**Background**

A chain of kebab shops runs its own grills and repairs them with its own fitters. It needs an automatic gas doner grill: an upright spit that turns and roasts the meat, with a machine that slices the stack. Cutting by hand ties up a cook all day and gives uneven slices. About 150 machines are needed a year.

**Goals**

- Carry and turn a stack of 150 kg, up to 500 mm across and 750 mm high.
- Slice the stack's whole height without a cook, down to a core of 60 mm, in slices adjustable from 1 to 8 mm.
- Give at least 23 kW of gas heat, which can be lit in parts and kept within 150 mm of the meat as the stack shrinks.
- Keep the slices above 65 °C until they are served.
- Let the fat, about a tenth of the meat's mass, be drawn off during service without moving hot parts.
- Let the cook turn the spit by hand when the drive fails, so that sales go on.

**Constraints**

- Supply: 230 V, 1,040 W; propane at 50 mbar through a G 1/2 connection.
- Room: 1,150 mm wide, 1,600 mm deep and 1,650 mm high in every working position, without hose and plug. The operator's controls may reach 600 mm further out on one side.
- Mass without meat: at most 280 kg.
- Cooks work beside it with no fence. No powered movement of the slicer may press a trapped hand with more than 150 N. An emergency stop is required, and each flame must shut off its gas if it goes out.
- It works all day in heat, fat and steam, and is washed every evening. What touches food must come off without tools or be easy to wipe.
- The chain's fitters must be able to replace worn parts on site with hand tools.

## Design

**What the stack and the cook ask for**

A stack of 500 by 750 mm has a volume of 0.147 m³, so it is the 150 kg of the brief. With spit and plates, about 1,600 N stand on the bearing. A sharp round knife needs little feed, and I allow 20 N. The hard cases are a blocked slide, the long reach to the knife, and heat and fat near the drives.

**Where the slicer stands**

The burner needs the rear and the slices fall to the front, so the slicer stands on the left. A gantry over the stack would hang in the heat and block the way in for 150 kg of meat. An arm that swings about a post 465 mm from the spit would turn the knife by about 40° over a travel of 320 mm. I take two straight slides. A column travels front to back on rails under the base, and an arm rides up and down on it. The knife's edge then works from 345 to 25 mm from the spit's axis. Putting the approach slide on the arm instead would move less mass, but would set its rails in the fat.

**Carrying and turning 150 kg**

The spit is driven from below, so the weight doesn't pass through the top arm. It stands on a thrust bearing 51104 in a housing bolted to a folded bridge of 4.76 mm plate. At midspan the bridge sees 1,600 N × 690 mm / 4 = 276 N·m, about 70 MPa through its centre hole, against some 210 MPa at yield.

The stack's inertia is ½ × 150 × 0.25² = 4.7 kg·m². Reaching 5 rpm in half a second takes 5 N·m, and the knife's 20 N at the rim takes another 5. The 50:1 worm drive gives 39 N·m and holds without a brake.

The spit's foot sits by a 45° groove on two balls, 14 mm off the axis. A jammed stack rides over them at about 1,600 N × 0.014 m = 22 N·m. For turning by hand, the hub's cap is turned by a quarter. The balls drop into cones, and the spit rests on a centre ball.

**A column that doesn't twist**

The knife hangs 465 mm to the side of the column, so its 20 N twist the column with 9.3 N·m. The spine is a folded channel of 127 × 63.5 × 4.76 mm. Alone, it would let the knife give way by about 7 mm. A closed tube of 76.2 × 38.1 × 2 mm welded behind it brings this to about 0.25 mm.

The arm's carriage runs on two size 15 rails, over 750 mm. A geared stepper drives it by a 15 mm toothed belt with 300 N, against some 150 N of arm and head, and a power-off brake holds it.

**A push that a hand can bear**

The approach has a ball screw of 16 mm lead and a short stepper of 0.5 N·m. Stalled at full current, it would push 2π × 0.5 × 0.9 / 0.016 = about 177 N. I expect seals and drag chain to take 30 N, which would leave about 145, but only if that friction is really there. So the driver is set to two thirds of the motor's current: 2π × 0.33 / 0.016 = 130 N, even with no losses at all. With them, 130 × 0.9 − 30 = 87 N still cover the knife's 20. A fitter who changes the driver must set it again. The steep screw can also be pushed back by hand. The spit gains too: 130 N at the middle of the 1,050 mm between its balls and the top pin stress the 12 mm square bar to 118 MPa, or 168 across its corners.

**Knife and follower**

The blade is 140 mm across, of hardened 420 stainless, and turns at 3,000 rpm. A brushless motor gives 0.42 N·m, or 6 N at the edge. The head leans by 15°, so the blade's lower edge leads into the meat. A hinged bar under the blade feels the surface and swings 20° each way, and its angle steers the approach. A screw shifts motor and blade against this bar for slices of 0.5 to 10 mm. The blade's cover works a safety switch. Off the meat, the knife stands still: the controller starts it only when the bar is pressed back within 10 mm of the last cut, holds the slides until it is up to speed, and brakes it when the bar swings free. On a new stack, the head feels for the meat with the knife at rest, and the cook confirms it on the screen.

**Heat that follows the meat**

Ten ceramic radiants of about 2.6 kW stand in five rows on a V-shaped face. They cover heights from 370 to 1,230 mm, and a full stack stands from 446 to 1,196 mm. A flat face would leave the stack's flanks further from the heat. Each radiant has its own tap, with a thermocouple that shuts it when the flame dies.

The burner slides by hand over 360 mm on two round rods with dry bushes, and tilts back by up to about 8.5° for a conical stack. Hinged wings shield its sides.

**Slices, fat and washing**

Slices fall onto strainers over a plate heated with 640 W, with a thermostat at 100 °C. The deck falls by 2.5° to the front, and the fat runs on into a gutter that holds a little over 3 litres. A coned plug lets it into a drawer under the base, so the hot tray stays where it is. Shield, follower and blade cover come off by knurled screws or a pull pin.

**Cut, folded and welded**

At 150 machines a year, press tools make no sense. Nearly all is stainless 304, laser cut, folded, sawn or turned, then welded. Covers are 1.2 to 1.9 mm thick, and heavier plate goes mainly where loads run, which keeps the mass down. Welding warps the rail seats, so 0.6 mm is milled off them afterwards. Threads in thin sheet are clinch nuts of a harder grade than the sheet.

**Bought parts and wiring**

Rails, ball screw, motors, reducers, radiants, taps and power supplies are catalogue articles that the fitters can reorder. Five cables reach the column through a drag chain of 53 mm radius, and two go on to the head in a hanging loop. The burner's mains cable is silicone and hangs free, long enough for the whole slide. The gas hose needs the same slack.

**Building and repairing it**

The base is welded and milled first. Approach slide and spit drive follow, then the column with its arm, the deck, the burner on its rods, the cabinet and the console, and last the tray, the spit and the blade with its cover. The belt's clamp is screwed on from the front, so the belt is changed with the arm in place. A 4 mm pin locks the spindle for a blade change. With the gas hose off, six screws free the burner's back and open the way to jets and gas lines.

**Check against the brief**

- Stack of 150 kg, 500 by 750 mm: bridge and drive hold it by calculation. The hard balls will press small dents into their softer stainless seats, so the hub is to be tested under full load. If the dents keep growing, the seats need hardened inserts.
- Slicing the whole height: missed. The shield and follower hang below the edge, so the lowest 130 mm or so are cut by hand. The follower must lead the blade, which takes about 30 mm of this, and the shield that screens the blade from the cook takes the rest. Will this do for the buyer?
- Core of 60 mm: met, 50 mm, or 55 at the thinnest slice. Slices of 1 to 8 mm: met, 0.5 to 10.
- Heat of 23 kW in parts: met, about 26 kW in ten steps.
- Heat within 150 mm: missed late in the day. Fully forward, the radiants stand 264 mm from the axis, so the gap passes 150 once the stack is under about 230 mm across. Much closer, they would hit the 450 mm meat plate, so at the 50 mm core the gap grows to 264 − 25 = 239 mm. Can the chain accept that?
- Slices above 65 °C: to be tested.
- Fat drawn off in service: missed so far. The tray stays in place, but the steel plug stands in warm fat, so it needs a plastic grip, and how hot this gets is to be tested. The drawer holds only 2.2 litres, and a full gutter would overflow it with hot fat. The warmer and a foot hem the drawer in, so the gutter must shrink to under 2 litres. How to fill it up so that it still drains and can be washed has to be worked out. A full stack gives about 16 litres, so the drawer is emptied some eight to ten times.
- Spit turned by hand: provided for, to be tested under a full stack.
- Supply: 230 V and G 1/2 met. The 1,040 W are 640 for the warmer and 400 for drives and controls, to be measured. Whatever is plugged into the burner's socket comes on top and breaks the limit, so the socket must go or the chain must allow more power. That is still open.
- Room: met. It is about 1,005 mm wide, 1,480 deep with the burner drawn and tilted back, or 1,510 while the fat drawer is also half out, and 1,578 high with the top pin drawn up. The console reaches about 535 mm further out.
- Mass: estimates run from 219 to 248 kg. Both are below the limit; to be weighed.
- Press of 150 N: the approach comes to 130 N at most by calculation, with its driver set to two thirds of the current; this is to be measured. The lift misses it. Stalled at full current, it pushes up to 2π × 1.9 × 7 / 0.12 = about 700 N, and with the arm's 150 N it presses down with up to about 850 N. The weight alone takes up the 150 N, so a spring balancer must carry it, and its room on the column is still to be checked. The drive then needs a lower force limit, under 150 N together with any weight the spring leaves over, before cooks work beside it, also because such a stall would bend the plate that carries the knife's crossbar.
- Emergency stop and flame failure: provided, to be tested.
- Washing: met for the parts named above. Tray, strainers and spit lift out. For the blade it isn't shown: it comes off only with the locking pin, and a cloth has just 8 mm between blade and guard. It needs a fastening that works by hand, or more room. The lowest 50 mm or so of the blade stay open while it works. That can cut a hand, so the knife stands still whenever it is off the meat. A thin finger on the stack can still pass for meat, so whether fingers can reach the edge beside the meat is to be tested. If they can, the guard must cover more of the edge before release.
- Heat, fat and steam: not shown. Fans, filters and seals are drawn, but the temperatures in cabinet, column and knife motor have to be measured over a full day, and all three checked for water after washing.
- Repair with hand tools: met for blade, belt and gas parts. Missed for the bearings of spit and knife, which are pressed in, so these units are exchanged whole. The chain has yet to say whether it accepts this; otherwise the bearings need seats that a hand puller can clear. For rails, ball screw and bushes, a trial change on site has to show it.

The model that follows doesn't have the lift's balancer and lower force limit, the smaller gutter or the plug's grip yet. All of them protect your cooks, so each one holds up its release. The blade's fastening by hand, or more room to wipe it, is still missing too.

design.py (build123d, millimetres) builds the pieces and their assembly, and ends with product, the parts list, where each made piece names the folder of its shop programs. Part 1 of 8:

FILE: design.py
"""Gas doner grill for 150 kg, with ten radiants and a slicing robot: spit, approach slide, lift and round knife."""

import math

from build123d import *


ADD, CUT = Mode.ADD, Mode.SUBTRACT
BELOW, ABOVE = (Align.CENTER, Align.CENTER, Align.MAX), (Align.CENTER, Align.CENTER, Align.MIN)
WAY = {"+x": (1, 0, 0), "-x": (-1, 0, 0), "+y": (0, 1, 0), "-y": (0, -1, 0), "+z": (0, 0, 1), "-z": (0, 0, -1)}
BOTH = (-1, 1)


def sin(degrees):
    return math.sin(math.radians(degrees))


def cos(degrees):
    return math.cos(math.radians(degrees))


def tan(degrees):
    return math.tan(math.radians(degrees))


def seat(side, point, x_dir=None):
    """A place whose z points to that side: where a screw's head bears, or a unit stands."""
    return Plane(point, x_dir=WAY.get(x_dir, x_dir), z_dir=WAY.get(side, side)).location


def seats(side, points):
    return [seat(side, point) for point in points]


def behind(screws, depth):
    """Where the nuts of these screws stand, on the far side of what they pass."""
    return [screw * seat("-z", (0, 0, -depth)) for screw in screws]


def ring(radius, count, first=45):
    return [(radius * cos(first + k * 360 / count), radius * sin(first + k * 360 / count)) for k in range(count)]


def square(pitch, other=None):
    return [(a * pitch / 2, b * (other or pitch) / 2) for a in BOTH for b in BOTH]


# ---------------------------------------------------------------- stock
THIN, SHEET, SKIN, WALL, PLATE, BAR, BED, SLAB = 1.21, 1.52, 1.9, 3.04, 4.76, 6.35, 7.94, 12.7  # the shop's gauges
BEND = {THIN: 1.3, SHEET: 1.6, SKIN: 2.5, WALL: 4, PLATE: 6}  # inside radius on the brake
PITCH = {3: 0.5, 4: 0.7, 5: 0.8, 6: 1, 8: 1.25, 10: 1.5, 12: 1.75}
CLEAR = {3: 3.4, 4: 4.5, 5: 5.5, 6: 6.6, 8: 9, 10: 11, 12: 13.5}
CLINCH = {3: (4.2, 6.3, 1.5), 4: (5.4, 7.9, 2)}  # self-clinching nuts, for threads in thin sheet: hole, body, height
FIT = 0.005  # on the radius of a bearing's seat: k5 on a shaft, M6 in a bore
SKIM = 0.6  # milled off the seats of rails and blocks after welding
TUBE, TUBE_WALL, LIGHT_WALL, BEARER = 38.1, 3, 2, 25.4

# ---------------------------------------------------------------- base; the spit stands at x = y = 0
BASE_X, BASE_FRONT, BASE_REAR, BASE_Z, BOX_TOP, REAR_TOP = 348, -370, 740, 50, 125, 252
INNER_X, BOX_KNEE, LIP_LONG = BASE_X - WALL, (-125, 182), 228
FRAME_Z = BASE_Z + 2  # underside of the tube frame
FRAME_TOP = FRAME_Z + TUBE
CROSS_Y = (-85, 530)  # cross tubes, over the feet
FRAME_FRONT, FRAME_REAR = CROSS_Y[0] + TUBE / 2, CROSS_Y[1] - TUBE / 2
LONG_X = INNER_X - TUBE / 2
FOOT_X, FOOT_HIGH = 312, 28
FEET = [(s * FOOT_X, y) for y in CROSS_Y for s in BOTH]
DECK_Z, DECK_SLOPE, DECK_X, DECK_FRONT, DECK_REAR, DECK_LIP = 235, 2.5, 343, -118, 690, 11
DECK = Location((0, 0, DECK_Z), (DECK_SLOPE, 0, 0))  # deck and trays fall toward the front
RIB_X, RIB_HIGH, RIB_REAR = 150, 16, 460
RIM_Z, RIM_X, RIM_FRONT, RIM_REAR = -6, 372, -452, -72  # the tray's rim, from the deck's plane
TRAY_X, TRAY_FRONT, TRAY_REAR, TRAY_FLOOR, TRAY_TOE, STRAINER_Z, DRIP_Z = 325, -420, -126, -105, -341, -40, -29
GUTTER_REAR, BENCH_Z = -285, STRAINER_Z - 2 * THIN  # the strainers lie on the tray's raised bench, and this on the hot plate; the fat runs on into the gutter in front
BEARERS = [(-103, -SHEET), (DECK_REAR - 22, -SHEET), (-343, TRAY_FLOOR)]  # y and top
WARMER_X, WARMER_REAR, WARMER_Z = 153, -150, 20
WARMER_GAP, WARMER_GASKET, WARMER_FLANGE = 3, (10, 4.5), 20  # spacers let its frame squeeze the gasket by a third
WARMER_TOP = BASE_Z - WARMER_GAP - SKIN
WARMER_SCREWS = seats("-z", [(s * (WARMER_X + WARMER_FLANGE / 2), y, WARMER_TOP) for s in BOTH for y in (-335, -185)])
HOT_X, HOT_Y, HOT_Z = 150, (-280, -158), BENCH_Z  # the closed hot plate that carries the tray, from the deck's plane
HEATER_SIZE, HEATER, HEATER_TERMINAL = (260, 90, 10), DECK * seat("-z", (0, sum(HOT_Y) / 2, HOT_Z - SKIN), "+x"), (122, -195, WARMER_Z + THIN)
HEATER_STUDS, HEATER_POSTS, THERMOSTAT_X = [HEATER * Pos(s * 95, 0) for s in BOTH], [(118, s * 20) for s in BOTH], 60
TERMINAL_STUD, TERMINAL_FOOT = Pos(HEATER_TERMINAL) * Pos(0, -16), 4  # welded on, so that the box's floor has no hole
DRAWER_X, DRAWER_HALF, DRAWER_Y, DRAWER_Z = 230, 52, (-285, 245), (6, 48)  # the fat drawer of 2.2 litres, under the base
DRAWER_LIP, DRAWER_PULL, DRAWER_EAR = 50, 20, 14  # its lip reaches to 35 behind the base's front, and is turned down for the fingers
DRAWER_BAFFLES, BAFFLE_LOW, BAFFLE_CLIP = 3, 6, 12  # their number, their tops under the rim, and the corners where the fat passes
RUNNER_LONG, RUNNER_PLAY, RUNNER_Y = 320, 1.6, DRAWER_Y[0] - 4
SPOUT_D, SPOUT_BORE, SPOUT_SEAT, SPOUT_LONG, SPOUT_FALL, SPOUT_PROUD = 16, 12, 1, 70, 45, 9  # drains the gutter's floor into the drawer while its plug is drawn
SPOUT_X, SPOUT_Y, DRAIN_D, DRAIN_THROW = TRAY_X / 2 + 60, -303.5, 50, 15  # where it passes that floor; the hole in the base's floor, and how far beyond the spout's end it lies
SPOUT = DECK * seat((0, -cos(SPOUT_FALL), sin(SPOUT_FALL)), (SPOUT_X, SPOUT_Y, TRAY_FLOOR + THIN / 2), "+x") * Pos(0, 0, SPOUT_PROUD)  # at its mouth; z runs up the plug
DRAIN_PILOT, DRAIN_KNOB, DRAIN_NOTCH = 40, (20, 106), (22, -353)  # the plug's pilot; its knob's size and height; the width and rear end of the strainer's notch for it
TRAY_STOPS = [DECK * Pos(s * 280, BEARERS[2][0] + BEARER / 2 + 0.3, TRAY_FLOOR - WALL) for s in BOTH]  # they drop behind the tray's bearer
DAM_LONG, DAM_ANGLE = 40, 50
DAMS = [DECK * Location((s * (DECK_X - 17), DECK_FRONT + 20, 0), (0, 0, s * DAM_ANGLE)) for s in BOTH]
STUD_FLANGE = (7.5, 1)  # weld stud M6 to ISO 13918
WARMER_EARTH = Pos(78, -178, WARMER_Z + THIN + STUD_FLANGE[1])
WARMER_GLAND = seat("+y", (126, WARMER_REAR, 33.5), "+x")
COVER_Y = (-30, 498)  # service cover over the approach slide
COVER_SCREWS = seats("-x", [(-BASE_X - SHEET, y, z) for y, z in ((485, 66), (485, 158), (420, 216), (205, 207), (-15, 200), (-15, 66))])
COVER_PLUG = (455, 105)
REAR_SCREWS = [seat((s, 0, 0), (s * BASE_X, BASE_REAR - 13, z)) for s in BOTH for z in (70, 228)]
TROUGH_X, TROUGH_Z = (-78, 60), 10
TROUGH_SCREWS = seats("-z", [(TROUGH_X[1] + 11, y, FRAME_Z - SHEET) for y in CROSS_Y])
BOSS_D = 14  # tapped bosses, welded through the frame's tubes
P_CLIP = {13: (8.8, 14), 17: (10.8, 16)}  # the cables' height over its foot, and their distance from its screw
DRAG_SIDE, DRAG_BORE, DRAG_R, DRAG_TURN = 22, 17, 53, 300  # the column's drag chain lies on its side; where its turn starts
FIXED_END = seat("+z", (TROUGH_X[1] - SHEET - 0.5 - DRAG_SIDE / 2, 271, TROUGH_Z + SHEET), "-x")
DRAG_SCREWS = [Pos(DRAG_SIDE / 2 + 6, s * 5.5, 2) for s in BOTH]

# ---------------------------------------------------------------- spit and its drive
BRIDGE_Z, BRIDGE_Y = 145, (-62, 88)
HOUSING_Z, HOUSING_TOP, HOUSING_FLANGE = BRIDGE_Z + PLATE, 228, 8
THRUST_Z, RADIAL_Z = 156, (168, 207)  # bearings 51104 and 6005
WORM_X, WORM_Z, WORM_FACE, WORM_RATIO = 40, 100, 70, 50  # worm reducer of size 040
HOUSING_SCREWS = seats("+z", [(x, y, HOUSING_Z + HOUSING_FLANGE) for x, y in ring(37.5, 4)])
SPIT_MOTOR = seat("-y", (WORM_X, WORM_FACE, WORM_Z), "+x")
NEMA = {23: (56.4, 47.14, 5.5, 5, 38.1, 8, 21), 34: (86, 69.6, 6.6, 9, 73, 14, 37)}  # square, bolts, hole, flange, pilot, shaft, its length
SPIT_TURN = Rot(0, 0, -12)
KEY_SHAFT, KEY_WIDE, KEY_LONG, KEY_FLOOR = 18, 6, 40, 5.5  # DIN 6885 key 6 x 6 x 40
HUB_D, HUB_Z, HUB_STEP, HUB_TOP, CAP_TOP, HUB_PIN_Z, SET_SCREW_Z = 48, 238, 256, 272, 279, 250, 260.5
BALL_X, DRIVE_BALL, CENTRE_BALL, CENTRE_BALL_Z, BALL_LIP, BALL_POCKET = 14, 10, 8, 278.2, 9.5, 3.4
POCKET_Y, BALL_BORE = BALL_X - 0.4, (DRIVE_BALL + 0.2, CAP_TOP - HUB_TOP - 0.5)
SHAFT_FOOT = WORM_Z - 42.5  # it stands 0.5 out of the reducer's hollow shaft, which floats on it
SPIT_FOOT_D, SPIT_FOOT_Z, PLATE_Z, SPIT, SPIT_TOP, TIP_TOP = 57, 263, 440, 12, 1290, 1345
PLATE_D, SMALL_PLATE_D, PLATE_SEAT_D = 450, 325, 130
MEAT = [(500, 40), (519, 72), (568, 85), (650, 100), (746, 112), (886, 119), (1021, 124), (1153, 127), (1217, 122), (1242, 101), (1255, 50)]  # height and radius

# ---------------------------------------------------------------- top arm and holder
POST, POST_X, POST_Y, POST_FOOT, ARM_TOP, TOP_KNEE, TOP_FRONT, TOP_RAKE = 57.15, -337.5, 531.5, 400, 1397, 247, 58, 20
TOP_Z = ARM_TOP - POST / 2
POST_KNEE = TOP_Z - (POST_Y - TOP_KNEE)
HOLDER_Z = ARM_TOP + PLATE
HOLDER_STUDS = [(POST_X + x, 92 + y) for x, y in square(40, 64)]
SLEEVE_D, SLEEVE_Z, PIN_D, PIN_Z, HEIGHT, THUMB_Z = 26, (1377, 1435), 16, 1328, 1468, 1386
POST_SPACERS, SPACER_LONG, SPACER_THICK, SPACER_WALL = (460, 900), 100, 25.4, 3.2
STAY_Y, STAY_BOLT_Y = (POST_Y + 25.4, 775), 752  # two stays lead the top arm's twist into the cabinet's rear corner

# ---------------------------------------------------------------- cabinet
CAB_IN = POST_X - POST / 2 - SPACER_THICK
CAB_OUT, DOOR_X, CAB_Y, CAB_Z = -513, -536, (505, 790), (45, 975)
CAB_MID = sum(CAB_Y) / 2
CAB_BOSS_D, CAB_BOSS_Z = 20, (FRAME_Z + TUBE / 2, 259)  # the upper ones pass through the guide tube
CAB_BOSSES = [(POST_Y, CAB_BOSS_Z[0]), (POST_Y, CAB_BOSS_Z[1]), (700, CAB_BOSS_Z[0]), (STAY_BOLT_Y, CAB_BOSS_Z[1])]
POST_BOLTS = seats("-x", [(CAB_IN - SKIN - BAR, POST_Y, z + s * 30) for z in POST_SPACERS for s in BOTH])
STAY_BOLTS = seats("-x", [(CAB_IN - SKIN - BAR, STAY_BOLT_Y, z) for z in POST_SPACERS])
CAB_BOLTS = [seat("-x", (CAB_IN - SKIN - pad, y, z)) for (y, z), pad in zip(CAB_BOSSES, (BAR, BAR, 0, BAR))]
CAB_RETURN, LINTEL = (26, 18), 16  # the frame of the door's opening
DOOR_RIM_Y, DOOR_RIM_Z, DOOR_RIM, GASKET = (526, 776), (59, 961), 16, (10, 8)  # the rim sheds water, and squeezes the door's gasket by a third
CAB_COVERS, CAB_COVER = seats("-y", [(-452, CAB_Y[0], z) for z in (430, 762)]), (70, 90)
CAB_COVER_SCREWS = seats("-y", [(cover.position.X, CAB_Y[0] - THIN, cover.position.Z + s * 27) for cover in CAB_COVERS for s in BOTH])
COWL, COWLS = (98, 60, 5.5), [Location((CAB_COVERS[0].position.X, y, CAB_Z[1] - 33), (0, 0, turn)) for y, turn in zip(CAB_Y, (0, 180))]  # width, height and depth
COWL_SCREWS = [cowl * seat("-y", (0, -COWL[2], s * 12)) for cowl in COWLS for s in BOTH]
BAFFLE_X, BAFFLE_Y, BAFFLE_DEEP = (-500, -410), (546, 713), 8
DUCT_D, DUCT_Y, DUCT_Z = 63.5, 640, 150
LOUVRE, LOUVRE_PITCH, LOUVRE_COUNT, LOUVRE_Z = (40, 11, 5), (52, 22.5), (3, 7), 551
FAN_PLATE_SCREWS = seats("-x", [(DOOR_X, CAB_MID + y, LOUVRE_Z + z) for y, z in square(168, 106)])
HINGE_Z, HINGE_AT = (157, 513, 868), (CAB_OUT - 0.5, CAB_Y[1] + 6)
HINGE_SCREWS = [seats("+y", [(HINGE_AT[0] + s * 12, CAB_Y[1] + 3, z + k * 14) for z in HINGE_Z for k in BOTH]) for s in BOTH]
LOCK_Y, LOCK_Z, LOCK_CUT = 565, (176, 888), (19.2, 16.2)
PANEL_X, PANEL_Y, PANEL_Z = CAB_IN - 14 - WALL, (530, 765), (235, 955)  # face of the mounting plate
PANEL_SCREWS = seats("-x", [(PANEL_X, y, z) for y in (575, 720) for z in (247, 943)])
BOARD_SIZE, BOARD_THICK, BOARD_HOLES, BOARD_Z, BOARD_STAND = (160, 100), 1.6, square(150, 90), 872, 10
RAIL_UNITS = {"Terminals": -78, "Breaker": -45, "Mains filter": -4.5, "Contactor": 40.5, "Safety relay": 74.25}  # side by side
END_BRACKETS = (-97, 89.5)
DRIVER_Y, CHOPPER_Y, DRIVER_Z, SUPPLY_Z, RAIL_Z = (556, 600, 644, 688), 732, 735, (590, 455), 318
MAINS_INLET, GLAND = seat("+y", (-450, CAB_Y[1], 120), "+x"), seat("+x", (CAB_IN, 770, 800))
EARTH = seat("-x", (CAB_IN - SKIN - STUD_FLANGE[1], 750, 160), "+z")
DOOR_EARTH = seat("+x", (DOOR_X + SHEET, 542, 790), "+y")
INLET_SCREWS = [MAINS_INLET * Pos(s * 21, 0, 3) for s in BOTH]

# ---------------------------------------------------------------- approach slide
APPROACH = (-20, 300)
RAILS = {15: (15, 15, 11, 4.5, 7.5, 5.3, 28, 4.3, 34, 61.4, 26, 26, 4, 5), 20: (20, 17.5, 14.6, 6, 9.5, 8.5, 30, 4.6, 44, 77.5, 36, 32, 5, 6)}
RAIL_PITCH = 60
SADDLE_Z, SADDLE_Y, SADDLE_END = 37, (-20, 160), -85
BED_Z, SADDLE_CLIP = SADDLE_Z - SKIM + RAILS[20][6], seat("+z", (-105, 70, SADDLE_Z), "-y")
BED_UNDER, BED_SEAT, SADDLE_SEAT = BED_Z - SKIM, (-10, 12), 23  # a rail bears on its seat's left shoulder
BED_CLAMPS, SADDLE_DRAIN = [(-226, y) for y in (60, 250, 440)], (-465, 110)  # the mill holds the plates by these holes
MOVING_END = seat("-z", (FIXED_END.position.X - 2 * DRAG_R, 131, SADDLE_Z - WALL), "+x")
X_RAILS, X_RAIL_HOLES, X_BLOCKS = (-280, -172), 9, (15, 125)
X_RAIL_MID, X_RAIL_LONG = (sum(X_BLOCKS) + sum(APPROACH)) / 2, X_BLOCKS[1] - X_BLOCKS[0] + APPROACH[1] - APPROACH[0] + RAILS[20][9]
X_RAIL_SCREWS = seats("-z", [(x, X_RAIL_MID + (k - 4) * RAIL_PITCH, BED_Z - 9) for x in X_RAILS for k in range(X_RAIL_HOLES)])
SADDLE_SCREWS = seats("-z", [(x + u, y + v, SADDLE_Z - SLAB) for x in X_RAILS for y in X_BLOCKS for u, v in square(32, 36)])
BUFFER_D, BUFFER_HIGH = 15, 25
X_BUFFERS = seats("-z", [(X_RAILS[0], X_RAIL_MID + s * (X_RAIL_LONG + BUFFER_D) / 2, BED_Z) for s in BOTH])
X_SWITCH = (-226, SADDLE_Y[0] + APPROACH[0] + 8)
SCREW_X, SCREW_Z, SCREW_LEAD, NUT_Y, NUT_BRACKET = -115, FRAME_TOP + 25, 16, 105, SLAB
X_MOTOR_LONG, ENCODER = 41, 20  # its driver is set to two thirds of its current; stalled, the 0.33 N m left push 130 N at most, so the column presses a hand or the spit with less than 150
SUPPORT_SCREWS = seats("+z", [(SCREW_X + s * 23, y, FRAME_TOP + 32) for y in CROSS_Y for s in BOTH])
NUT_SCREWS = seats("+y", [(SCREW_X + x, NUT_Y + 10, SCREW_Z + z) for x, z in ring(19, 4)])
NUT_FOOT = 46
NUT_BRACKET_SCREWS = seats("-z", [(SCREW_X + s * 16, y, SADDLE_Z - SLAB) for y in (NUT_Y - NUT_BRACKET / 2, NUT_Y + NUT_FOOT - 9) for s in BOTH])
X_MOTOR_Y, X_MOTOR_SCREWS = 590, seats("-z", [(screw.position.X, CROSS_Y[1], FRAME_Z - PLATE) for screw in SUPPORT_SCREWS[2:]])
FRAME_BOSSES = [(screw.position.X, screw.position.Y) for screw in SUPPORT_SCREWS + TROUGH_SCREWS]
X_MOTOR = seat("-y", (SCREW_X, X_MOTOR_Y + PLATE, SCREW_Z), "+x")

# ---------------------------------------------------------------- column and lift; x from the column's middle
COLUMN = Pos(-465, 0, 0)
LIFT = (-650, 100)  # the lower buffer stops the shield 4 above the meat plates; a pass ends where the follower meets the stack's foot, which the cook cuts by hand
SPINE_WIDE, SPINE_DEEP, SPINE_Y = 127, 63.5, -8
SPINE_BACK, SPINE_SEAT, SPINE_REAR = SPINE_Y + PLATE, SPINE_Y + SKIM, SPINE_Y + SPINE_DEEP
TORQUE_TUBE, TORQUE_TOP = (38.1, 76.2), 1160  # a closed tube behind the spine takes the head's twist
COL_X, COL_FRONT, COL_REAR, COL_Z, COL_TOP = SPINE_WIDE / 2 + BAR + SKIN, -60, 174.5, 16, 1312  # shallow enough that 25 stay free to the cabinet at the approach's end
COL_FLAT, COL_CHAMFER, COL_CORNER = 56, 13, COL_REAR - 20.5
SLOT_X, SLOT_WIDE = 28.6, 14
STRIP_X = SLOT_X - SLOT_WIDE / 2
SHELL_SCREWS = [seats(side, [(s * COL_X, y, 62) for y in (-25, 42, 135)]) for s, side in zip(BOTH, ("-x", "+x"))]
BACK_SCREW_Z = (62, 195, 330, 465, 600, 735, 870, 1020, 1175, 1240, 1295)
BACK_SCREWS = [seats((s, 1, 0), [(s * (COL_X - 10 + SHEET * cos(45)), COL_CORNER + 10 + SHEET * cos(45), z) for z in BACK_SCREW_Z]) for s in BOTH]
CAP_SCREWS = seats("+z", [(s * x, y, COL_TOP + SKIN) for s in BOTH for x, y in ((22, -36), (52, -38), (58, 70), (58, 130), (40, COL_REAR - 14))])
STRIP_SCREWS = seats("-y", [(0, COL_FRONT, z) for z in (SADDLE_Z - SLAB / 2, COL_TOP - BED / 2)])
INTAKE_X, INTAKE_DEEP, INTAKE_Z = 35, 37, (1234, 1296)  # 26 above the arm's bracket at its highest
INTAKE_SCREW = seat("-y", (10 - INTAKE_X, COL_FRONT - INTAKE_DEEP, INTAKE_Z[0] + 8))
HOOD_X, HOOD_DEEP, HOOD_Z = 50, 90, (1165, 1308)
HOOD_FAN = (0, COL_REAR + 46, HOOD_Z[0] + SHEET)
Y_RAIL_X, Y_RAIL_HOLES, Y_BLOCKS = 45, 17, (930, 1130)
Y_RAIL_MID, Y_RAIL_LONG = (sum(Y_BLOCKS) + sum(LIFT)) / 2, Y_BLOCKS[1] - Y_BLOCKS[0] + LIFT[1] - LIFT[0] + RAILS[15][9]
Y_RAIL_SCREWS = seats("-y", [(s * Y_RAIL_X, SPINE_SEAT - 9.7, Y_RAIL_MID + (k - Y_RAIL_HOLES // 2) * RAIL_PITCH) for s in BOTH for k in range(Y_RAIL_HOLES)])
CARRIAGE_Y, CARRIAGE_SEAT = SPINE_SEAT - RAILS[15][6] + SKIM - BAR, (27, 66)
Y_SEAT_X, Y_SEAT_Z, SEAT_CORNER = (Y_RAIL_X - RAILS[15][0] / 2, 60), [Y_RAIL_MID + s * (Y_RAIL_LONG / 2 + 4) for s in BOTH], 4
CARRIAGE_SCREWS = seats("-y", [(s * Y_RAIL_X + u, CARRIAGE_Y, z + v) for s in BOTH for z in Y_BLOCKS for u, v in square(26)])
Y_BUFFERS = seats("-y", [(Y_RAIL_X, SPINE_Y, Y_RAIL_MID + s * (Y_RAIL_LONG + BUFFER_D) / 2) for s in BOTH])
PULLEY_TEETH, BELT_PITCH, BELT_WIDE, BELT_X, BELT_Y, PULLEY_Z, IDLER_Z, LIFT_RATIO = 24, 5, 15, 5, -22, 1225, 85, 7  # HTD 5M, off centre so that the head's cables pass outside its loop
PULLEY_R = PULLEY_TEETH * BELT_PITCH / (2 * math.pi)
GEARBOX_LONG = 66
GEARBOX, IDLER = seat("-y", (BELT_X, SPINE_BACK, PULLEY_Z), "+x"), seat("-y", (BELT_X, BELT_Y, IDLER_Z))
GEARBOX_SCREWS = seats("-y", [(BELT_X + x, SPINE_Y, PULLEY_Z + z) for x, z in ring(26, 4)])
LIFT_MOTOR = GEARBOX * Pos(0, 0, -GEARBOX_LONG)
CLAMP_X, CLAMP_Z, CLAMP_LONG, CLAMP_REAR, CLAMP_PLATE = 16, 850, 42, -9.3, 4  # eight teeth for each end of the belt, which are clamped on the bench
CLAMP_SCREWS = seats("-y", [(CLAMP_X, CARRIAGE_Y, CLAMP_Z + s * CLAMP_LONG / 2) for s in BOTH])  # reached from the front, below the arm: the belt is changed with the arm on
CLAMP_PLATES = [seat("+x", (BELT_X + PULLEY_R + 1.2, BELT_Y, CLAMP_Z + s * CLAMP_LONG / 2), "+y") for s in BOTH]
CLAMP_PLATE_SCREWS = [plate * Pos(x, y, CLAMP_PLATE) for plate in CLAMP_PLATES for x, y in square(19.6, 26)]
Y_SWITCH, CABLE_Z, HUNG_Y = (0, 1280), 1022, 30  # the head's cables hang in a loop of radius 70 behind the spine
FINGER_SKEW, FINGER_HIGH, LOOP_ALONG, FINGER_TIES, FINGER_SLOT = 6, 24, 192, (9, 45, 125), (-23.5, 18)  # the finger runs from the left slot past the torque tube
FINGER = Location((3.2 - SLOT_X, CARRIAGE_Y + BAR, CABLE_Z), (0, 0, -FINGER_SKEW))
SPINE_CLIP, FINGER_CLIP = seat("-x", (SPINE_WIDE / 2 - PLATE, HUNG_Y, 730), "+y"), FINGER * seat("-x", (0, LOOP_ALONG, -42), "-y")

# ---------------------------------------------------------------- arm and head
ARM, ARM_WALL, ARM_RISE, ARM_HEEL = 50.8, 2.5, 39, (-86, 1037)  # y and z where the arm's centre line starts
BRACKET = [(CARRIAGE_Y, 955), (-68, 955), (-166, 1063), (-126, 1100), (-64, 1108), (CARRIAGE_Y, 1108)]
CROSSBAR_FRONT, CROSSBAR_TOP, CROSSBAR_END = -370, 1250, -192
FAN_BOX, FAN_BOX_X = 76.2, (-531, -380)
FAN_BOX_REAR, FAN_BOX_Z = CROSSBAR_FRONT + FAN_BOX, CROSSBAR_TOP - FAN_BOX
HEAD_FAN = seat("-x", (FAN_BOX_X[0], (CROSSBAR_FRONT + FAN_BOX_REAR) / 2, (CROSSBAR_TOP + FAN_BOX_Z) / 2), "+y")
FAN_DEEP, FILTER, FINGER_GUARD = 25, 3, 2.6
YOKE_X, YOKE_Y, YOKE_Z, YOKE_HOLE = 100, (-408, -311), (1195, 1255), (-386, 1246)
AIR_HOLE, AIR_D, AIR_WALL, AIR_LONG, AIR_LEAN, AIR_ROLL = (-382, 1219), 25.4, 1.5, 55, 31, 16  # a duct leads the head fan's air under the motor housing, onto the barrel at the stator
AIR_HOOD, WEEP_D, WEEP_AT = 45, 5, -2  # its mouth is mitred to face downward, under its own upper lip; what is splashed in leaves by a hole at its foot
AIR_DUCT = Location((PLATE - YOKE_X, *AIR_HOLE), (AIR_ROLL, 0, 0)) * Rot(0, 90 - AIR_LEAN, 0)
SENSOR_BOX_Y = (-397, -312)
BOX_DRAIN_D, BOX_DRAINS = 8, [(-108, -378), (-178, -355)]  # in the sensor box's floor, on both sides of the junction
JUNCTION = Pos(-150, -373, YOKE_Z[0] + WALL)
LID_SCREWS = seats("+y", [(x, SENSOR_BOX_Y[1] + THIN, YOKE_Z[1] - 9) for x in (-170, -120)])
HEAD_TILT, BLADE_Y, BLADE_Z, BLADE_D, BLADE_BEVEL = 15, -343, 1293, 140, 14  # the head stands near enough for the edge to work from 345 to 25 from the spit's axis
HEAD = Location((0, BLADE_Y, BLADE_Z), (HEAD_TILT, 0, 0))  # y runs along the spindle toward the meat
SPINDLE = HEAD * seat("+y", (0, 0, 0), "+x")  # z runs along the spindle toward the meat
THICKNESS = (-2.5, 7)  # slices of 0.5 to 10, drawn at 3
GUARD_X, GUARD_Y, GUARD_Z, GUARD_REAR = 75, -13, (-37, 80), -30
BARREL_D, BARREL_REAR, END_CAP_REAR, STATOR_AT, FRONT_BEARING, REAR_BEARING = 62, -88, -96, -42, -22, -76
MOTOR_LEADS = HEAD * seat((-cos(30), 0, -sin(30)), (-BARREL_D / 2 * cos(30), -63, -BARREL_D / 2 * sin(30)))
HOUSING_SECTION, HOUSING_REAR = ((28, 50), (52, 26), (52, -18)), -193
ROD_X, KEEPER, KEEPER_SEAT, THICKNESS_SCREW_Z, GUIDE = 19, 9.525, 6.75, 6, 63.5
GUIDE_Y = (HOUSING_REAR + KEEPER + THICKNESS[1], END_CAP_REAR - 3 + THICKNESS[0])
CRADLE_X, CRADLE_Y, CRADLE_Z = 42, (-180, -45), (-50, -20)
GUARD_SCREWS = seats("+y", [(x, GUARD_Y + WALL, z) for x, z in ring(24, 4)])
END_CAP_SCREWS = seats("-y", [(x, END_CAP_REAR, z) for x, z in ring(28, 4)])
GUIDE_SCREWS = seats("-z", [(x, sum(GUIDE_Y) / 2 + y, CRADLE_Z[0]) for x, y in square(40, 50)])
BLADE_COVER_SCREWS = [seat(side, (s * (GUARD_X + 0.3 + THIN), GUARD_REAR + 7, 62)) for s, side in zip(BOTH, ("-x", "+x"))]
BLADE_COVER_PEGS = [seat(side, (s * GUARD_X, GUARD_REAR + 7, -6)) for s, side in zip(BOTH, ("-x", "+x"))]
COVER_SWITCH, COVER_FACE = seat("+y", (-58, GUARD_Y, 62)), 6.2  # the knife runs only with its cover on
LOCK_LUG_Z, LOCK_HOLE, LOCK_HOLE_Y = 74, 4.2, -5.4  # a pin of 4 through lug and carrier holds the spindle while the blade is changed
ROD_PILOT = (7, 3)  # locates each guide rod in the end cap
FOLLOWER_Y, FOLLOWER_Z, FOLLOWER_X, FOLLOWER_HIGH, FOLLOWER_REST = -328, 1219, 84, 24, 20
FOLLOWER = Location((0, FOLLOWER_Y, FOLLOWER_Z), (FOLLOWER_REST, 0, 0))  # it rocks about its own top edge
LEVER_X, LEVER, DRIVE_PIN, SPRING_ANCHOR_Y = -108, 21, 8, -373
DRIVE_PIN_LONG, REST_PIN_X = 12, -FOLLOWER_X - 1  # the ear slides 2.9 onto the drive pin before it meets the rest pin's end; rocked back against the spring, it slides home
BONDED_PIN_HOLE = 3.1  # for hardened dowels of 3, set in retaining compound
STOP_PIN_R, OVERSWING = 14, 10  # with the follower off, the spring turns the sensor so much past its rest, which the controller reads
LEVER_STOP = FOLLOWER_REST + math.degrees(math.asin(3.5 / STOP_PIN_R))
STOP_PINS = [(FOLLOWER_Y + STOP_PIN_R * sin(angle), FOLLOWER_Z + STOP_PIN_R * cos(angle)) for angle in (-LEVER_STOP - OVERSWING, LEVER_STOP)]
EAR_EDGE = (Vector(0, 2, -FOLLOWER_HIGH), Vector(0, 8, 8))  # this edge of the follower's ear rests on a third pin
EAR_WAY = (EAR_EDGE[1] - EAR_EDGE[0]).normalized()
REST_PIN = tuple((FOLLOWER * Pos(EAR_EDGE[0] + EAR_WAY * 7 + EAR_WAY.cross(Vector(1, 0, 0)) * 1.5)).position)[1:]
SPRING_Y, SPRING_Z = FOLLOWER_Y - LEVER * sin(FOLLOWER_REST), FOLLOWER_Z + LEVER * cos(FOLLOWER_REST)
SENSOR_X, SPRING_LONG = -128, SPRING_Y - SPRING_ANCHOR_Y - 1.5 - 2 / cos(FOLLOWER_REST) - 3 * tan(FOLLOWER_REST)
FOLLOWER_SHAFT = FOLLOWER * seat("+x", (PLATE - YOKE_X, 0, 0), "+y")
SHIELD_X, SHIELD_KNEE, SHIELD_TOE, SHIELD_REAR, SHIELD_SPLAY = 110, 1160, (-383, 1100), -303, 4.5  # the cheeks clear a stack of 500
CHEEK_TOP_Y = (-347, SHIELD_REAR - 15)  # the tall cheek leans back from the shoulder of a conical stack
SHIELD_CHEEKS = [Location((s * SHIELD_X, YOKE_Y[0] - THIN, 0), (0, 0, -s * SHIELD_SPLAY)) * Pos(-s * SHIELD_X, THIN - YOKE_Y[0], 0) for s in BOTH]
SHIELD_SCREWS = seats("-y", [(x, YOKE_Y[0] - THIN, 1206) for x in (-75, -30)])

# ---------------------------------------------------------------- burner and its carriage
BURNER_SLIDE, BURNER_TILT = (-300, 60), -10
SLIDER_Y, SLIDER_X, SLIDER_Z, SLIDER_TOP, SLIDER_WAIST, BUSH_FLANGE = (520, 700), 387, 283, 358, (292, 322), 1.6
ROD_D, BUSH_D, GUIDE_X, GUIDE_Z, GUIDE_TUBE_Z = 19.05, 22.225, BASE_X + TUBE / 2, 312, 240
GUIDE_FRONT = (SLIDER_Y[0] - BUSH_FLANGE + BURNER_SLIDE[0], 109)  # left and right
GUIDE_REAR = (SLIDER_Y[1] + BAR + BUSH_FLANGE + BURNER_SLIDE[1], 863)  # the left guide's ears end the travel
SPROCKET_TEETH, CHAIN_PITCH, CHAIN_X, CHAIN_Z, CHAIN_FRONT, CHAIN_LINKS = 13, 9.525, 380.2, 187.5, 216, 63  # 06B
SPROCKET_R = CHAIN_PITCH / 2 / sin(180 / SPROCKET_TEETH)
SPROCKET_Y, SPROCKET_FACE, SPROCKET_AXLE = (CHAIN_FRONT, CHAIN_FRONT + CHAIN_LINKS * CHAIN_PITCH), 358, 25
WAVE_GAP, SPROCKET_GAP = 0.78, 1.5  # the room of a wing's wave washer, and of a sprocket's
CHAIN_PINS = [(SLIDER_Y[1] + BAR - 11 + s * CHAIN_PITCH / 2, CHAIN_Z + SPROCKET_R) for s in BOTH]  # of the link that the carriage takes along
PIVOT_X, PIVOT_Y, PIVOT_Z, JACK_AT, JACK_LONG, JACK_BEARING = 264, 675, 320, (282, 750), 63, 11.6
PIVOT_SHOULDER = 10  # length of a pivot screw's shoulder; the pivot bar stands in its middle
BURNER_X, BURNER_BACK, BURNER_Z, V_Y, V_FLAT, V_ANGLE = 295, 705, (345, 1267), 588, 14, 25
V_X = BURNER_X - SKIN - SKIN * sin(V_ANGLE)
V_END = V_Y - (V_X - V_FLAT) * tan(V_ANGLE)
RADIANT, RADIANT_ALONG, RADIANT_PITCH, RADIANT_TOP, RADIANT_EAR = (226, 141), 128, 180, 1160, (60, 79)
RADIANT_Z, RADIANT_BAR_Z = [RADIANT_TOP - k * RADIANT_PITCH for k in range(5)], 85
V_FACES = [seat((-s * sin(V_ANGLE), -cos(V_ANGLE), 0), (s * (V_FLAT + RADIANT_ALONG * cos(V_ANGLE)), V_Y - RADIANT_ALONG * sin(V_ANGLE), 0), (cos(V_ANGLE), -s * sin(V_ANGLE), 0)) for s in BOTH]
RADIANTS = [face * Pos(0, z, 0) * Rot(0, 0, turn) for face, turn in zip(V_FACES, (180, 0)) for z in RADIANT_Z]
RADIANT_STUDS = [place * seat("-z", (s * RADIANT_EAR[0], s * RADIANT_EAR[1], 0)) for place in RADIANTS for s in BOTH]  # self-clinching
JET = seat((-sin(V_ANGLE), 0, -cos(V_ANGLE)), (0, 0, -42), "+y") * Pos(0, 0, 26)  # where the jet seats in a radiant's venturi
JET_BORE = 0.8  # 2.6 kW of propane at 50 mbar; natural gas at 20 mbar takes jets of 1.3
PROBES = [place * Pos(RADIANT[0] / 2 + 13, 0, 0) for place in RADIANTS]  # a thermocouple at each radiant's outer edge
WING_X, WING_Y, WING_LONG, WING_FOOT, WING_SPLAY, WING_TURN = 270, 450, 150, 410, {-1: 10, 1: 15}, 45
WINGS = [Location((s * WING_X, WING_Y, 0), (0, 0, s * WING_SPLAY[s])) for s in BOTH]
WING_STOP, WING_STOP_ANGLE = 16, 135  # the stop screw, from the pivot
WING_PIVOTS = [seat(side, (s * WING_X, WING_Y, z)) for side, z in zip(("-z", "+z"), BURNER_Z) for s in BOTH]
WING_STOPS = seats("+z", [(s * (WING_X + WING_STOP * cos(WING_STOP_ANGLE)), WING_Y + WING_STOP * sin(WING_STOP_ANGLE), BURNER_Z[1]) for s in BOTH])
KNOB_BOX_FRONT, KNOB_BOX_KNEE, KNOB_BOX_X, KNOB_BOX_Z, KNOB_FACE = 514, 366, 458, 372, 53
KNOB_BOX_Y = KNOB_BOX_FRONT + (KNOB_BOX_X - KNOB_BOX_KNEE) * tan(KNOB_FACE)
KNOB_PANEL = seat((sin(KNOB_FACE), -cos(KNOB_FACE), 0), ((KNOB_BOX_KNEE + KNOB_BOX_X) / 2, (KNOB_BOX_FRONT + KNOB_BOX_Y) / 2, 0), (cos(KNOB_FACE), sin(KNOB_FACE), 0))
KNOB_D, KNOB_ROW, KNOB_TOP, KNOB_PITCH, TAP_DEEP, TAP_TURN = 55, 28, 1120, 62, 25, 160
KNOB_Z, KNOB_RECESS, TAP_PUSH, SPINDLE_TOP = 6, (20, 3), 4, 20  # a knob is pushed in to set its tap's magnet; its recess passes over the tap's nose and nut
KNOBS = [KNOB_PANEL * Pos(KNOB_ROW * (-1) ** k, KNOB_TOP - k * KNOB_PITCH, 0) for k in range(10)]
ENGRAVED, INDEX = (0.4, 0.3), [(0, 0), (8, 11), (4.5, 11), (4.5, 19), (-4.5, 19), (-4.5, 11), (-8, 11)]  # a line's width and depth; the arrow that a knob's ticks are read by
INDEX_MARKS = [knob * Pos(0, KNOB_D / 2 + 4) for knob in KNOBS]
MANIFOLD, MANIFOLD_FOOT = 25.4, 505
MANIFOLD_TOP = BURNER_Z[1] - SKIN - BED
MANIFOLD_SCREWS = [KNOB_PANEL * seat("+y", (s * 25, BURNER_Z[1], -TAP_DEEP - 6)) for s in BOTH]
LID_PORT = seat("+z", (KNOB_BOX_X - 12, KNOB_BOX_Y + 8, BURNER_Z[1]))  # this screw closes the hole for the leak test's probe
SHELF_SCREWS = [KNOB_PANEL * seat("-y", (s * 25, MANIFOLD_FOOT - SLAB - WALL, -TAP_DEEP)) for s in BOTH]
MANIFOLD_AT = (KNOB_PANEL * Pos(0, 0, -TAP_DEEP)).position
GAS_INLET_Z = 465
FEED_D, FEED_WALL, FEED_BEND, FEED_LANES, FEED_JOG = 6.35, 0.8, 13, (669, 632), (285, 195)
SOCKET, BURNER_GLAND = KNOB_PANEL * Pos(32, 416, 0), seat("+y", (-230, BURNER_BACK + THIN, 412))
SIDE_GLAND, SIDE_SILL = seat("+x", (BURNER_X, 672, BURNER_GLAND.position.Z)), 432  # holds the socket's lead off the sheet's edge
BURNER_EARTH = seat("+z", (438, 672, KNOB_BOX_Z + SKIN + STUD_FLANGE[1]), "-x")
HANDLE_Y, HANDLE_Z, HANDLE_HOLES = 484, 475, 94
HANDLE_SCREWS = seats("-x", [(BURNER_X - SKIN, HANDLE_Y, HANDLE_Z + s * HANDLE_HOLES / 2) for s in BOTH])
SIDE_SCREWS = seats("-x", [(-BURNER_X, 551 + y, 539 + z) for y, z in square(84, 66)])  # they close the holes for a second handle

BURNER_BACK_SCREWS = [seats(side, [(x, BURNER_BACK - 12, z) for z in (400, 815, 1235)]) for side, x in (("-x", -BURNER_X - THIN), ("+x", KNOB_BOX_X + THIN))]

# ---------------------------------------------------------------- console
SWIVEL_AT, SWIVEL, CONSOLE_YAW, CONSOLE_TILT = (LONG_X, 265), (-22, 22), -40, 15
CONSOLE_ARM = Location((*SWIVEL_AT, 0), (0, 0, CONSOLE_YAW))  # x runs out along the arm
CONSOLE_ARM_Z, CONSOLE_TAIL, CONSOLE_ELBOW, CONSOLE_RISE, CONSOLE_SLOPE, SWIVEL_STOP = 30, 80, 278, 373, 42, 67
CONSOLE_DEEP, CONSOLE_LOW, CONSOLE_X, CONSOLE_Y = 70, -75, 63, (-140, 91)
CONSOLE = CONSOLE_ARM * seat((cos(CONSOLE_TILT), 0, sin(CONSOLE_TILT)), (CONSOLE_ELBOW + CONSOLE_RISE * cos(CONSOLE_SLOPE), 0, CONSOLE_ARM_Z + CONSOLE_RISE * sin(CONSOLE_SLOPE)), "+y") * Pos(0, -CONSOLE_LOW, CONSOLE_DEEP + WALL)
CONSOLE_SCREWS = seats("-z", [(s * 40, y, -CONSOLE_DEEP - WALL) for s in BOTH for y in (CONSOLE_Y[0] + 12, CONSOLE_Y[1] - 12)])
SCREEN, SCREEN_CUT, SCREEN_Y, STOP_Y = (104, 130), (93, 119), 2, -102
VISOR_X, VISOR_TOP = 90, 117
SWIVEL_D, STOP_PIN_D, STAY_AT, STAY_D = 25, 12, (LONG_X + 6, 150), 12
CONSOLE_GROMMET = CONSOLE_ARM * seat("+y", (42, TUBE / 2, CONSOLE_ARM_Z))


# ================================================================ features
def across(axis, at):
    return {"x": Plane.YZ.offset(at), "y": Plane.XZ.offset(-at), "z": Plane.XY.offset(at)}[axis]


def outline(points):
    """A face from its corners, (u, v) or (u, v, radius)."""
    corners, edges = [], []
    for before, here, after in zip([points[-1], *points[:-1]], points, [*points[1:], points[0]]):
        at, radius = Vector(*here[:2]), here[2] if len(here) > 2 else 0
        back, on = (Vector(*before[:2]) - at).normalized(), (Vector(*after[:2]) - at).normalized()
        half = back.get_angle(on) / 2
        corners.append((at + back * radius / tan(half), at + (back + on).normalized() * (radius / sin(half) - radius), at + on * radius / tan(half)) if radius else (at, at))
    for corner, following in zip(corners, [*corners[1:], corners[0]]):
        if len(corner) == 3:
            edges.append(Edge.make_three_point_arc(*corner))
        if (following[0] - corner[-1]).length > 1e-4:
            edges.append(Edge.make_line(corner[-1], following[0]))
    return Face(Wire(edges))


def oblong(u0, u1, v0, v1, radius=0):
    return [(u0, v0, radius), (u1, v0, radius), (u1, v1, radius), (u0, v1, radius)]


def paired(points):
    """The right half of an outline, bottom to top, and its mirror image."""
    return [*points, *[(-p[0], *p[1:]) for p in reversed(points)]]


def prism(axis, points, start, end, mode=ADD):
    """An outline, extruded along an axis. Its corners are (y, z) across x, (x, z) across y, (x, y) across z."""
    extrude(across(axis, min(start, end)) * outline(points), abs(end - start), dir=WAY["+" + axis], mode=mode)


def folded(axis, points, start, end, thick, mode=ADD):
    """A strip of sheet, bent at each inner point. The points trace one face; the metal lies to their left."""
    at = [Vector(*p) for p in points]
    ways = [(b - a).normalized() for a, b in zip(at, at[1:])]
    near, far = [], []
    for k, p in enumerate(at):
        a, b = ways[max(k - 1, 0)], ways[min(k, len(ways) - 1)]
        q = p + Vector(-a.Y - b.Y, a.X + b.X) * (thick / (1 + a.dot(b)))
        inner, outer = (BEND[thick], BEND[thick] + thick) if 0 < k < len(ways) else (0, 0)
        near.append((p.X, p.Y, outer if a.cross(b).Z > 0 else inner))
        far.append((q.X, q.Y, inner if a.cross(b).Z > 0 else outer))
    prism(axis, near + far[::-1], start, end, mode)


def setback(thick):
    """How far a flange stops short of a corner, to clear the neighbouring bend."""
    return BEND[thick] + thick + 0.5


def block(x0, x1, y0, y1, z0, z1, mode=ADD):
    with Locations(((x0 + x1) / 2, (y0 + y1) / 2, (z0 + z1) / 2)):
        Box(abs(x1 - x0), abs(y1 - y0), abs(z1 - z0), mode=mode)


def pegs(axis, d, points, start, end, mode=ADD):
    with Locations(*[across(axis, (start + end) / 2).location * Pos(*p) for p in points]):
        Cylinder(d / 2, abs(end - start), mode=mode)


def disc(d, start, end, mode=ADD):
    pegs("z", d, [(0, 0)], start, end, mode)


def bores(axis, d, points, start, end):
    pegs(axis, d, points, start, end, CUT)


def holes(places, d, depth, start=0.0):
    """A hole under each seat, from start to depth."""
    with Locations(*[place * Pos(0, 0, -start) for place in places]):
        Cylinder(d / 2, depth - start, align=BELOW, mode=CUT)


def drilled(places, d, depth, start=0.0):
    """A blind hole under each seat, ending in the drill's point."""
    for place in places:
        revolve(place * (Plane.XZ * outline([(0, -start), (d / 2, -start), (d / 2, -depth), (0, -depth - d / 2 / tan(59))])), Axis(place), mode=CUT)


def tapped(places, size, depth, start=0.0):
    """A blind thread under each seat, drilled three pitches deeper."""
    drilled(places, size - PITCH[size], depth + 3 * PITCH[size], start)
    holes(places, size, depth, start)


def turned(points, mode=ADD):
    """A profile of (radius, z), revolved about z."""
    revolve(Plane.XZ * outline(points), Axis.Z, mode=mode)


def slot(axis, a, b, wide, start, end):
    a, b = Vector(*a), Vector(*b)
    on = (b - a).normalized() * wide / 2
    side = Vector(-on.Y, on.X)
    prism(axis, [(p.X, p.Y, wide / 2) for p in (a - on - side, b + on - side, b + on + side, a - on + side)], start, end, CUT)


def arc_slot(centre, radius, first, last, wide, start, end):
    """A slot through z for a pin that swings from one angle to another."""
    def at(r, angle):
        return Vector(centre[0] + r * cos(angle), centre[1] + r * sin(angle), start)
    tips = [at(radius, a) + Vector(-sin(a), cos(a)) * s * wide / 2 for s, a in zip(BOTH, (first, last))]
    inner, outer, middle = radius - wide / 2, radius + wide / 2, (first + last) / 2
    arcs = [(at(outer, first), at(outer, middle), at(outer, last)), (at(outer, last), tips[1], at(inner, last)), (at(inner, last), at(inner, middle), at(inner, first)), (at(inner, first), tips[0], at(outer, first))]
    extrude(Face(Wire([Edge.make_three_point_arc(*arc) for arc in arcs])), end - start, dir=(0, 0, 1), mode=CUT)


def round_corners(part, thick, corners):
    """Rounds the corners of a sheet that lie nearest to each (x, y, z, radius)."""
    for *point, radius in corners:
        across_sheet = [e for e in part.edges() if e.geom_type == GeomType.LINE and abs(e.length - thick) < 0.01]
        fillet(min(across_sheet, key=lambda e: (e.center() - Vector(*point)).length), radius)


def tube(wide, high, wall, long, start=0.0, end=0.0):
    """Box tube along x from the origin, high in z; start and end lean its cuts toward +x at the top."""
    prism("x", oblong(-wide / 2, wide / 2, -high / 2, high / 2, wall + 1), -high, long + high)
    prism("x", oblong(wall - wide / 2, wide / 2 - wall, wall - high / 2, high / 2 - wall, 1), -high, long + high, CUT)
    prism("y", [(-high * tan(start), -high), (long - high * tan(end), -high), (long + high * tan(end), high), (high * tan(start), high)], -wide, wide, Mode.INTERSECT)


def hexagon(flats):
    return ring(flats / 2 / cos(30), 6, 0)


def on_deck(y, z):
    """y and z of a point that is given from the deck's plane."""
    return y * cos(DECK_SLOPE) - z * sin(DECK_SLOPE), DECK_Z + y * sin(DECK_SLOPE) + z * cos(DECK_SLOPE)


def on_line(x, a, b, x_dir):
    """A place at a, whose y runs toward b; both are given as y and z."""
    return seat(tuple(Vector(WAY[x_dir]).cross(Vector(0, b[0] - a[0], b[1] - a[1]))), (x, *a[:2]), x_dir)


def on(frame, places):
    return [frame * place for place in places]


def placed(piece, places):
    return [place * piece for place in places]


def clip_screw(clip, size):
    return clip * Pos(P_CLIP[size][1], 0, 1.8)


def within(frame, places):
    """Seats as the piece at that frame sees them."""
    return [frame.inverse() * place for place in places]


# ================================================================ base
CROSS_TUBES = [seat("+z", (-INNER_X, y, FRAME_Z + TUBE / 2), "+x") for y in CROSS_Y]
LONG_TUBES = [seat("+z", (s * LONG_X, FRAME_FRONT, FRAME_Z + TUBE / 2), "+y") for s in BOTH]


def make_cross_tube():
    with BuildPart() as p:
        tube(TUBE, TUBE, TUBE_WALL, 2 * INNER_X)
        bores("z", 14, [(INNER_X + s * FOOT_X, 0) for s in BOTH], -TUBE, 0)  # for the feet's stems
        bores("z", BOSS_D, [(INNER_X + x, 0) for x, y in FRAME_BOSSES if y == CROSS_Y[0]], -TUBE, TUBE)
    return p.part


def make_frame_boss():
    with BuildPart() as p:
        r = BOSS_D / 2 - 0.05
        turned([(0, 0), (r - 1, 0), (r, 1), (r, TUBE - 1), (r - 1, TUBE), (0, TUBE)])
        tapped([seat("-z", (0, 0, 0)), seat("+z", (0, 0, TUBE))], 6, 11)
    return p.part


def make_tapped_post(d, long, size=8):
    """Welded to the frame; a screw goes into its end at z = 0."""
    with BuildPart() as p:
        turned([(0, 0), (d / 2 - 0.5, 0), (d / 2, 0.5), (d / 2, long - 1), (d / 2 - 1, long), (0, long)])
        tapped([seat("-z", (0, 0, 0))], size, 2 * size)
    return p.part


def make_left_long_tube():
    with BuildPart() as p:
        tube(TUBE, TUBE, TUBE_WALL, FRAME_REAR - FRAME_FRONT)
        holes(within(LONG_TUBES[0], COVER_SCREWS), 9, 10)  # room for the cover's nuts
    return p.part


def make_right_long_tube():
    with BuildPart() as p:
        tube(TUBE, TUBE, TUBE_WALL, FRAME_REAR - FRAME_FRONT)
        bores("z", SWIVEL_D, [(SWIVEL_AT[1] - FRAME_FRONT, 0)], -TUBE, TUBE)
        holes(within(LONG_TUBES[1], [seat("-z", (*STAY_AT, FRAME_Z))]), STAY_D + 0.2, 8)
    return p.part


def make_foot_plate():
    with BuildPart() as p:
        prism("z", oblong(-25, 25, -15, 15, 3), -SLAB, 0)
        disc(12, -SLAB, 0, CUT)
    return p.part


def side_outline():
    return [(BASE_FRONT, BASE_Z), (BASE_REAR, BASE_Z), (BASE_REAR, REAR_TOP), on_deck(DECK_REAR + 8, DECK_LIP), on_deck(RIM_REAR + 4, DECK_LIP), on_deck(RIM_REAR + 4, RIM_Z - THIN),
            on_deck(-112, RIM_Z - THIN), BOX_KNEE, (BASE_FRONT, BOX_TOP)]


def make_right_side():
    with BuildPart() as p:
        prism("x", side_outline(), INNER_X, BASE_X)
        holes(REAR_SCREWS, CLEAR[4], WALL)
        bores("x", 10, [(SPROCKET_Y[0], CHAIN_Z)], INNER_X, BASE_X)  # passes the end of the sprocket's axle
    return p.part


def make_left_side():
    with BuildPart() as p:
        prism("x", side_outline(), -BASE_X, -INNER_X)
        prism("x", oblong(100, COVER_Y[1] - 28, FRAME_TOP + 4, 190, 12), -BASE_X, -INNER_X, CUT)  # to grease the slide
        bores("x", DUCT_D + 0.3, [(DUCT_Y, DUCT_Z)], -BASE_X, -INNER_X)
        holes(COVER_SCREWS, CLINCH[4][0], 8)
        holes(REAR_SCREWS, CLEAR[4], WALL)
    return p.part


BOX_SLOPE = math.degrees(math.atan2(BOX_KNEE[1] - BOX_TOP, BOX_KNEE[0] - BASE_FRONT))
SIDE_LIPS = [Location((s * (BASE_X + SHEET), BASE_FRONT, BOX_TOP), (BOX_SLOPE, 0, 0)) * Pos(0, 10 + LIP_LONG * (1 + s) / 2, 0) * Rot(0, 0, -90 * s) for s in BOTH]


def make_side_lip():
    """The guide on the front box's sloping edge, along x."""
    with BuildPart() as p:
        folded("x", [(0, -24), (0, 0), (16, 8)], 0, LIP_LONG, SHEET)
        round_corners(p, SHEET, [(0, 16, 8, 6), (LIP_LONG, 16, 8, 6)])
    return p.part


HOT_TOP = [on_deck(y, HOT_Z) for y in HOT_Y[::-1]]
HOT_SECTION = [(HOT_TOP[0][0], BASE_Z + SKIN), *HOT_TOP, (HOT_TOP[1][0], BASE_Z + SKIN)]


def make_hot_plate():  # shuts the heater and its wiring off from hands and fat
    with BuildPart() as p:
        folded("x", HOT_SECTION, -HOT_X, HOT_X, SKIN)
    return p.part


def make_hot_plate_end():
    with BuildPart() as p:
        prism("x", [HOT_SECTION[0], *[(*corner, BEND[SKIN] + SKIN) for corner in HOT_TOP], HOT_SECTION[3]], 0, SKIN)
    return p.part


def make_front_panel():
    with BuildPart() as p:
        folded("x", [(BASE_FRONT - 13, BOX_TOP + 3), (BASE_FRONT, BOX_TOP - 2), (BASE_FRONT, BASE_Z), (CROSS_Y[0] - TUBE / 2, BASE_Z)], -INNER_X, INNER_X, SKIN)
        prism("z", oblong(9 - HOT_X, HOT_X - 9, HOT_SECTION[3][0] + 5, HOT_SECTION[0][0] - 5, 6), BASE_Z, BASE_Z + SKIN, CUT)  # the hot plate is welded tight over it
        bores("z", DRAIN_D, [point(SPOUT, z=-SPOUT_LONG - DRAIN_THROW)[:2]], BASE_Z, BASE_Z + SKIN)  # the tray's fat and any spill fall through here into the drawer
        holes(WARMER_SCREWS, CLINCH[4][0], 8)
    return p.part


def make_rear_panel():
    gap = setback(SKIN)
    with BuildPart() as p:
        folded("x", [(BASE_REAR - 25, BASE_Z), (BASE_REAR, BASE_Z), (BASE_REAR, REAR_TOP), (DECK_REAR - 5, REAR_TOP)], gap - INNER_X, INNER_X - gap, SKIN)
        folded("z", [(INNER_X, BASE_REAR - 22), (INNER_X, BASE_REAR), (-INNER_X, BASE_REAR), (-INNER_X, BASE_REAR - 22)], BASE_Z + gap, REAR_TOP - gap, SKIN)
        holes(REAR_SCREWS, CLINCH[4][0], 6)
    return p.part
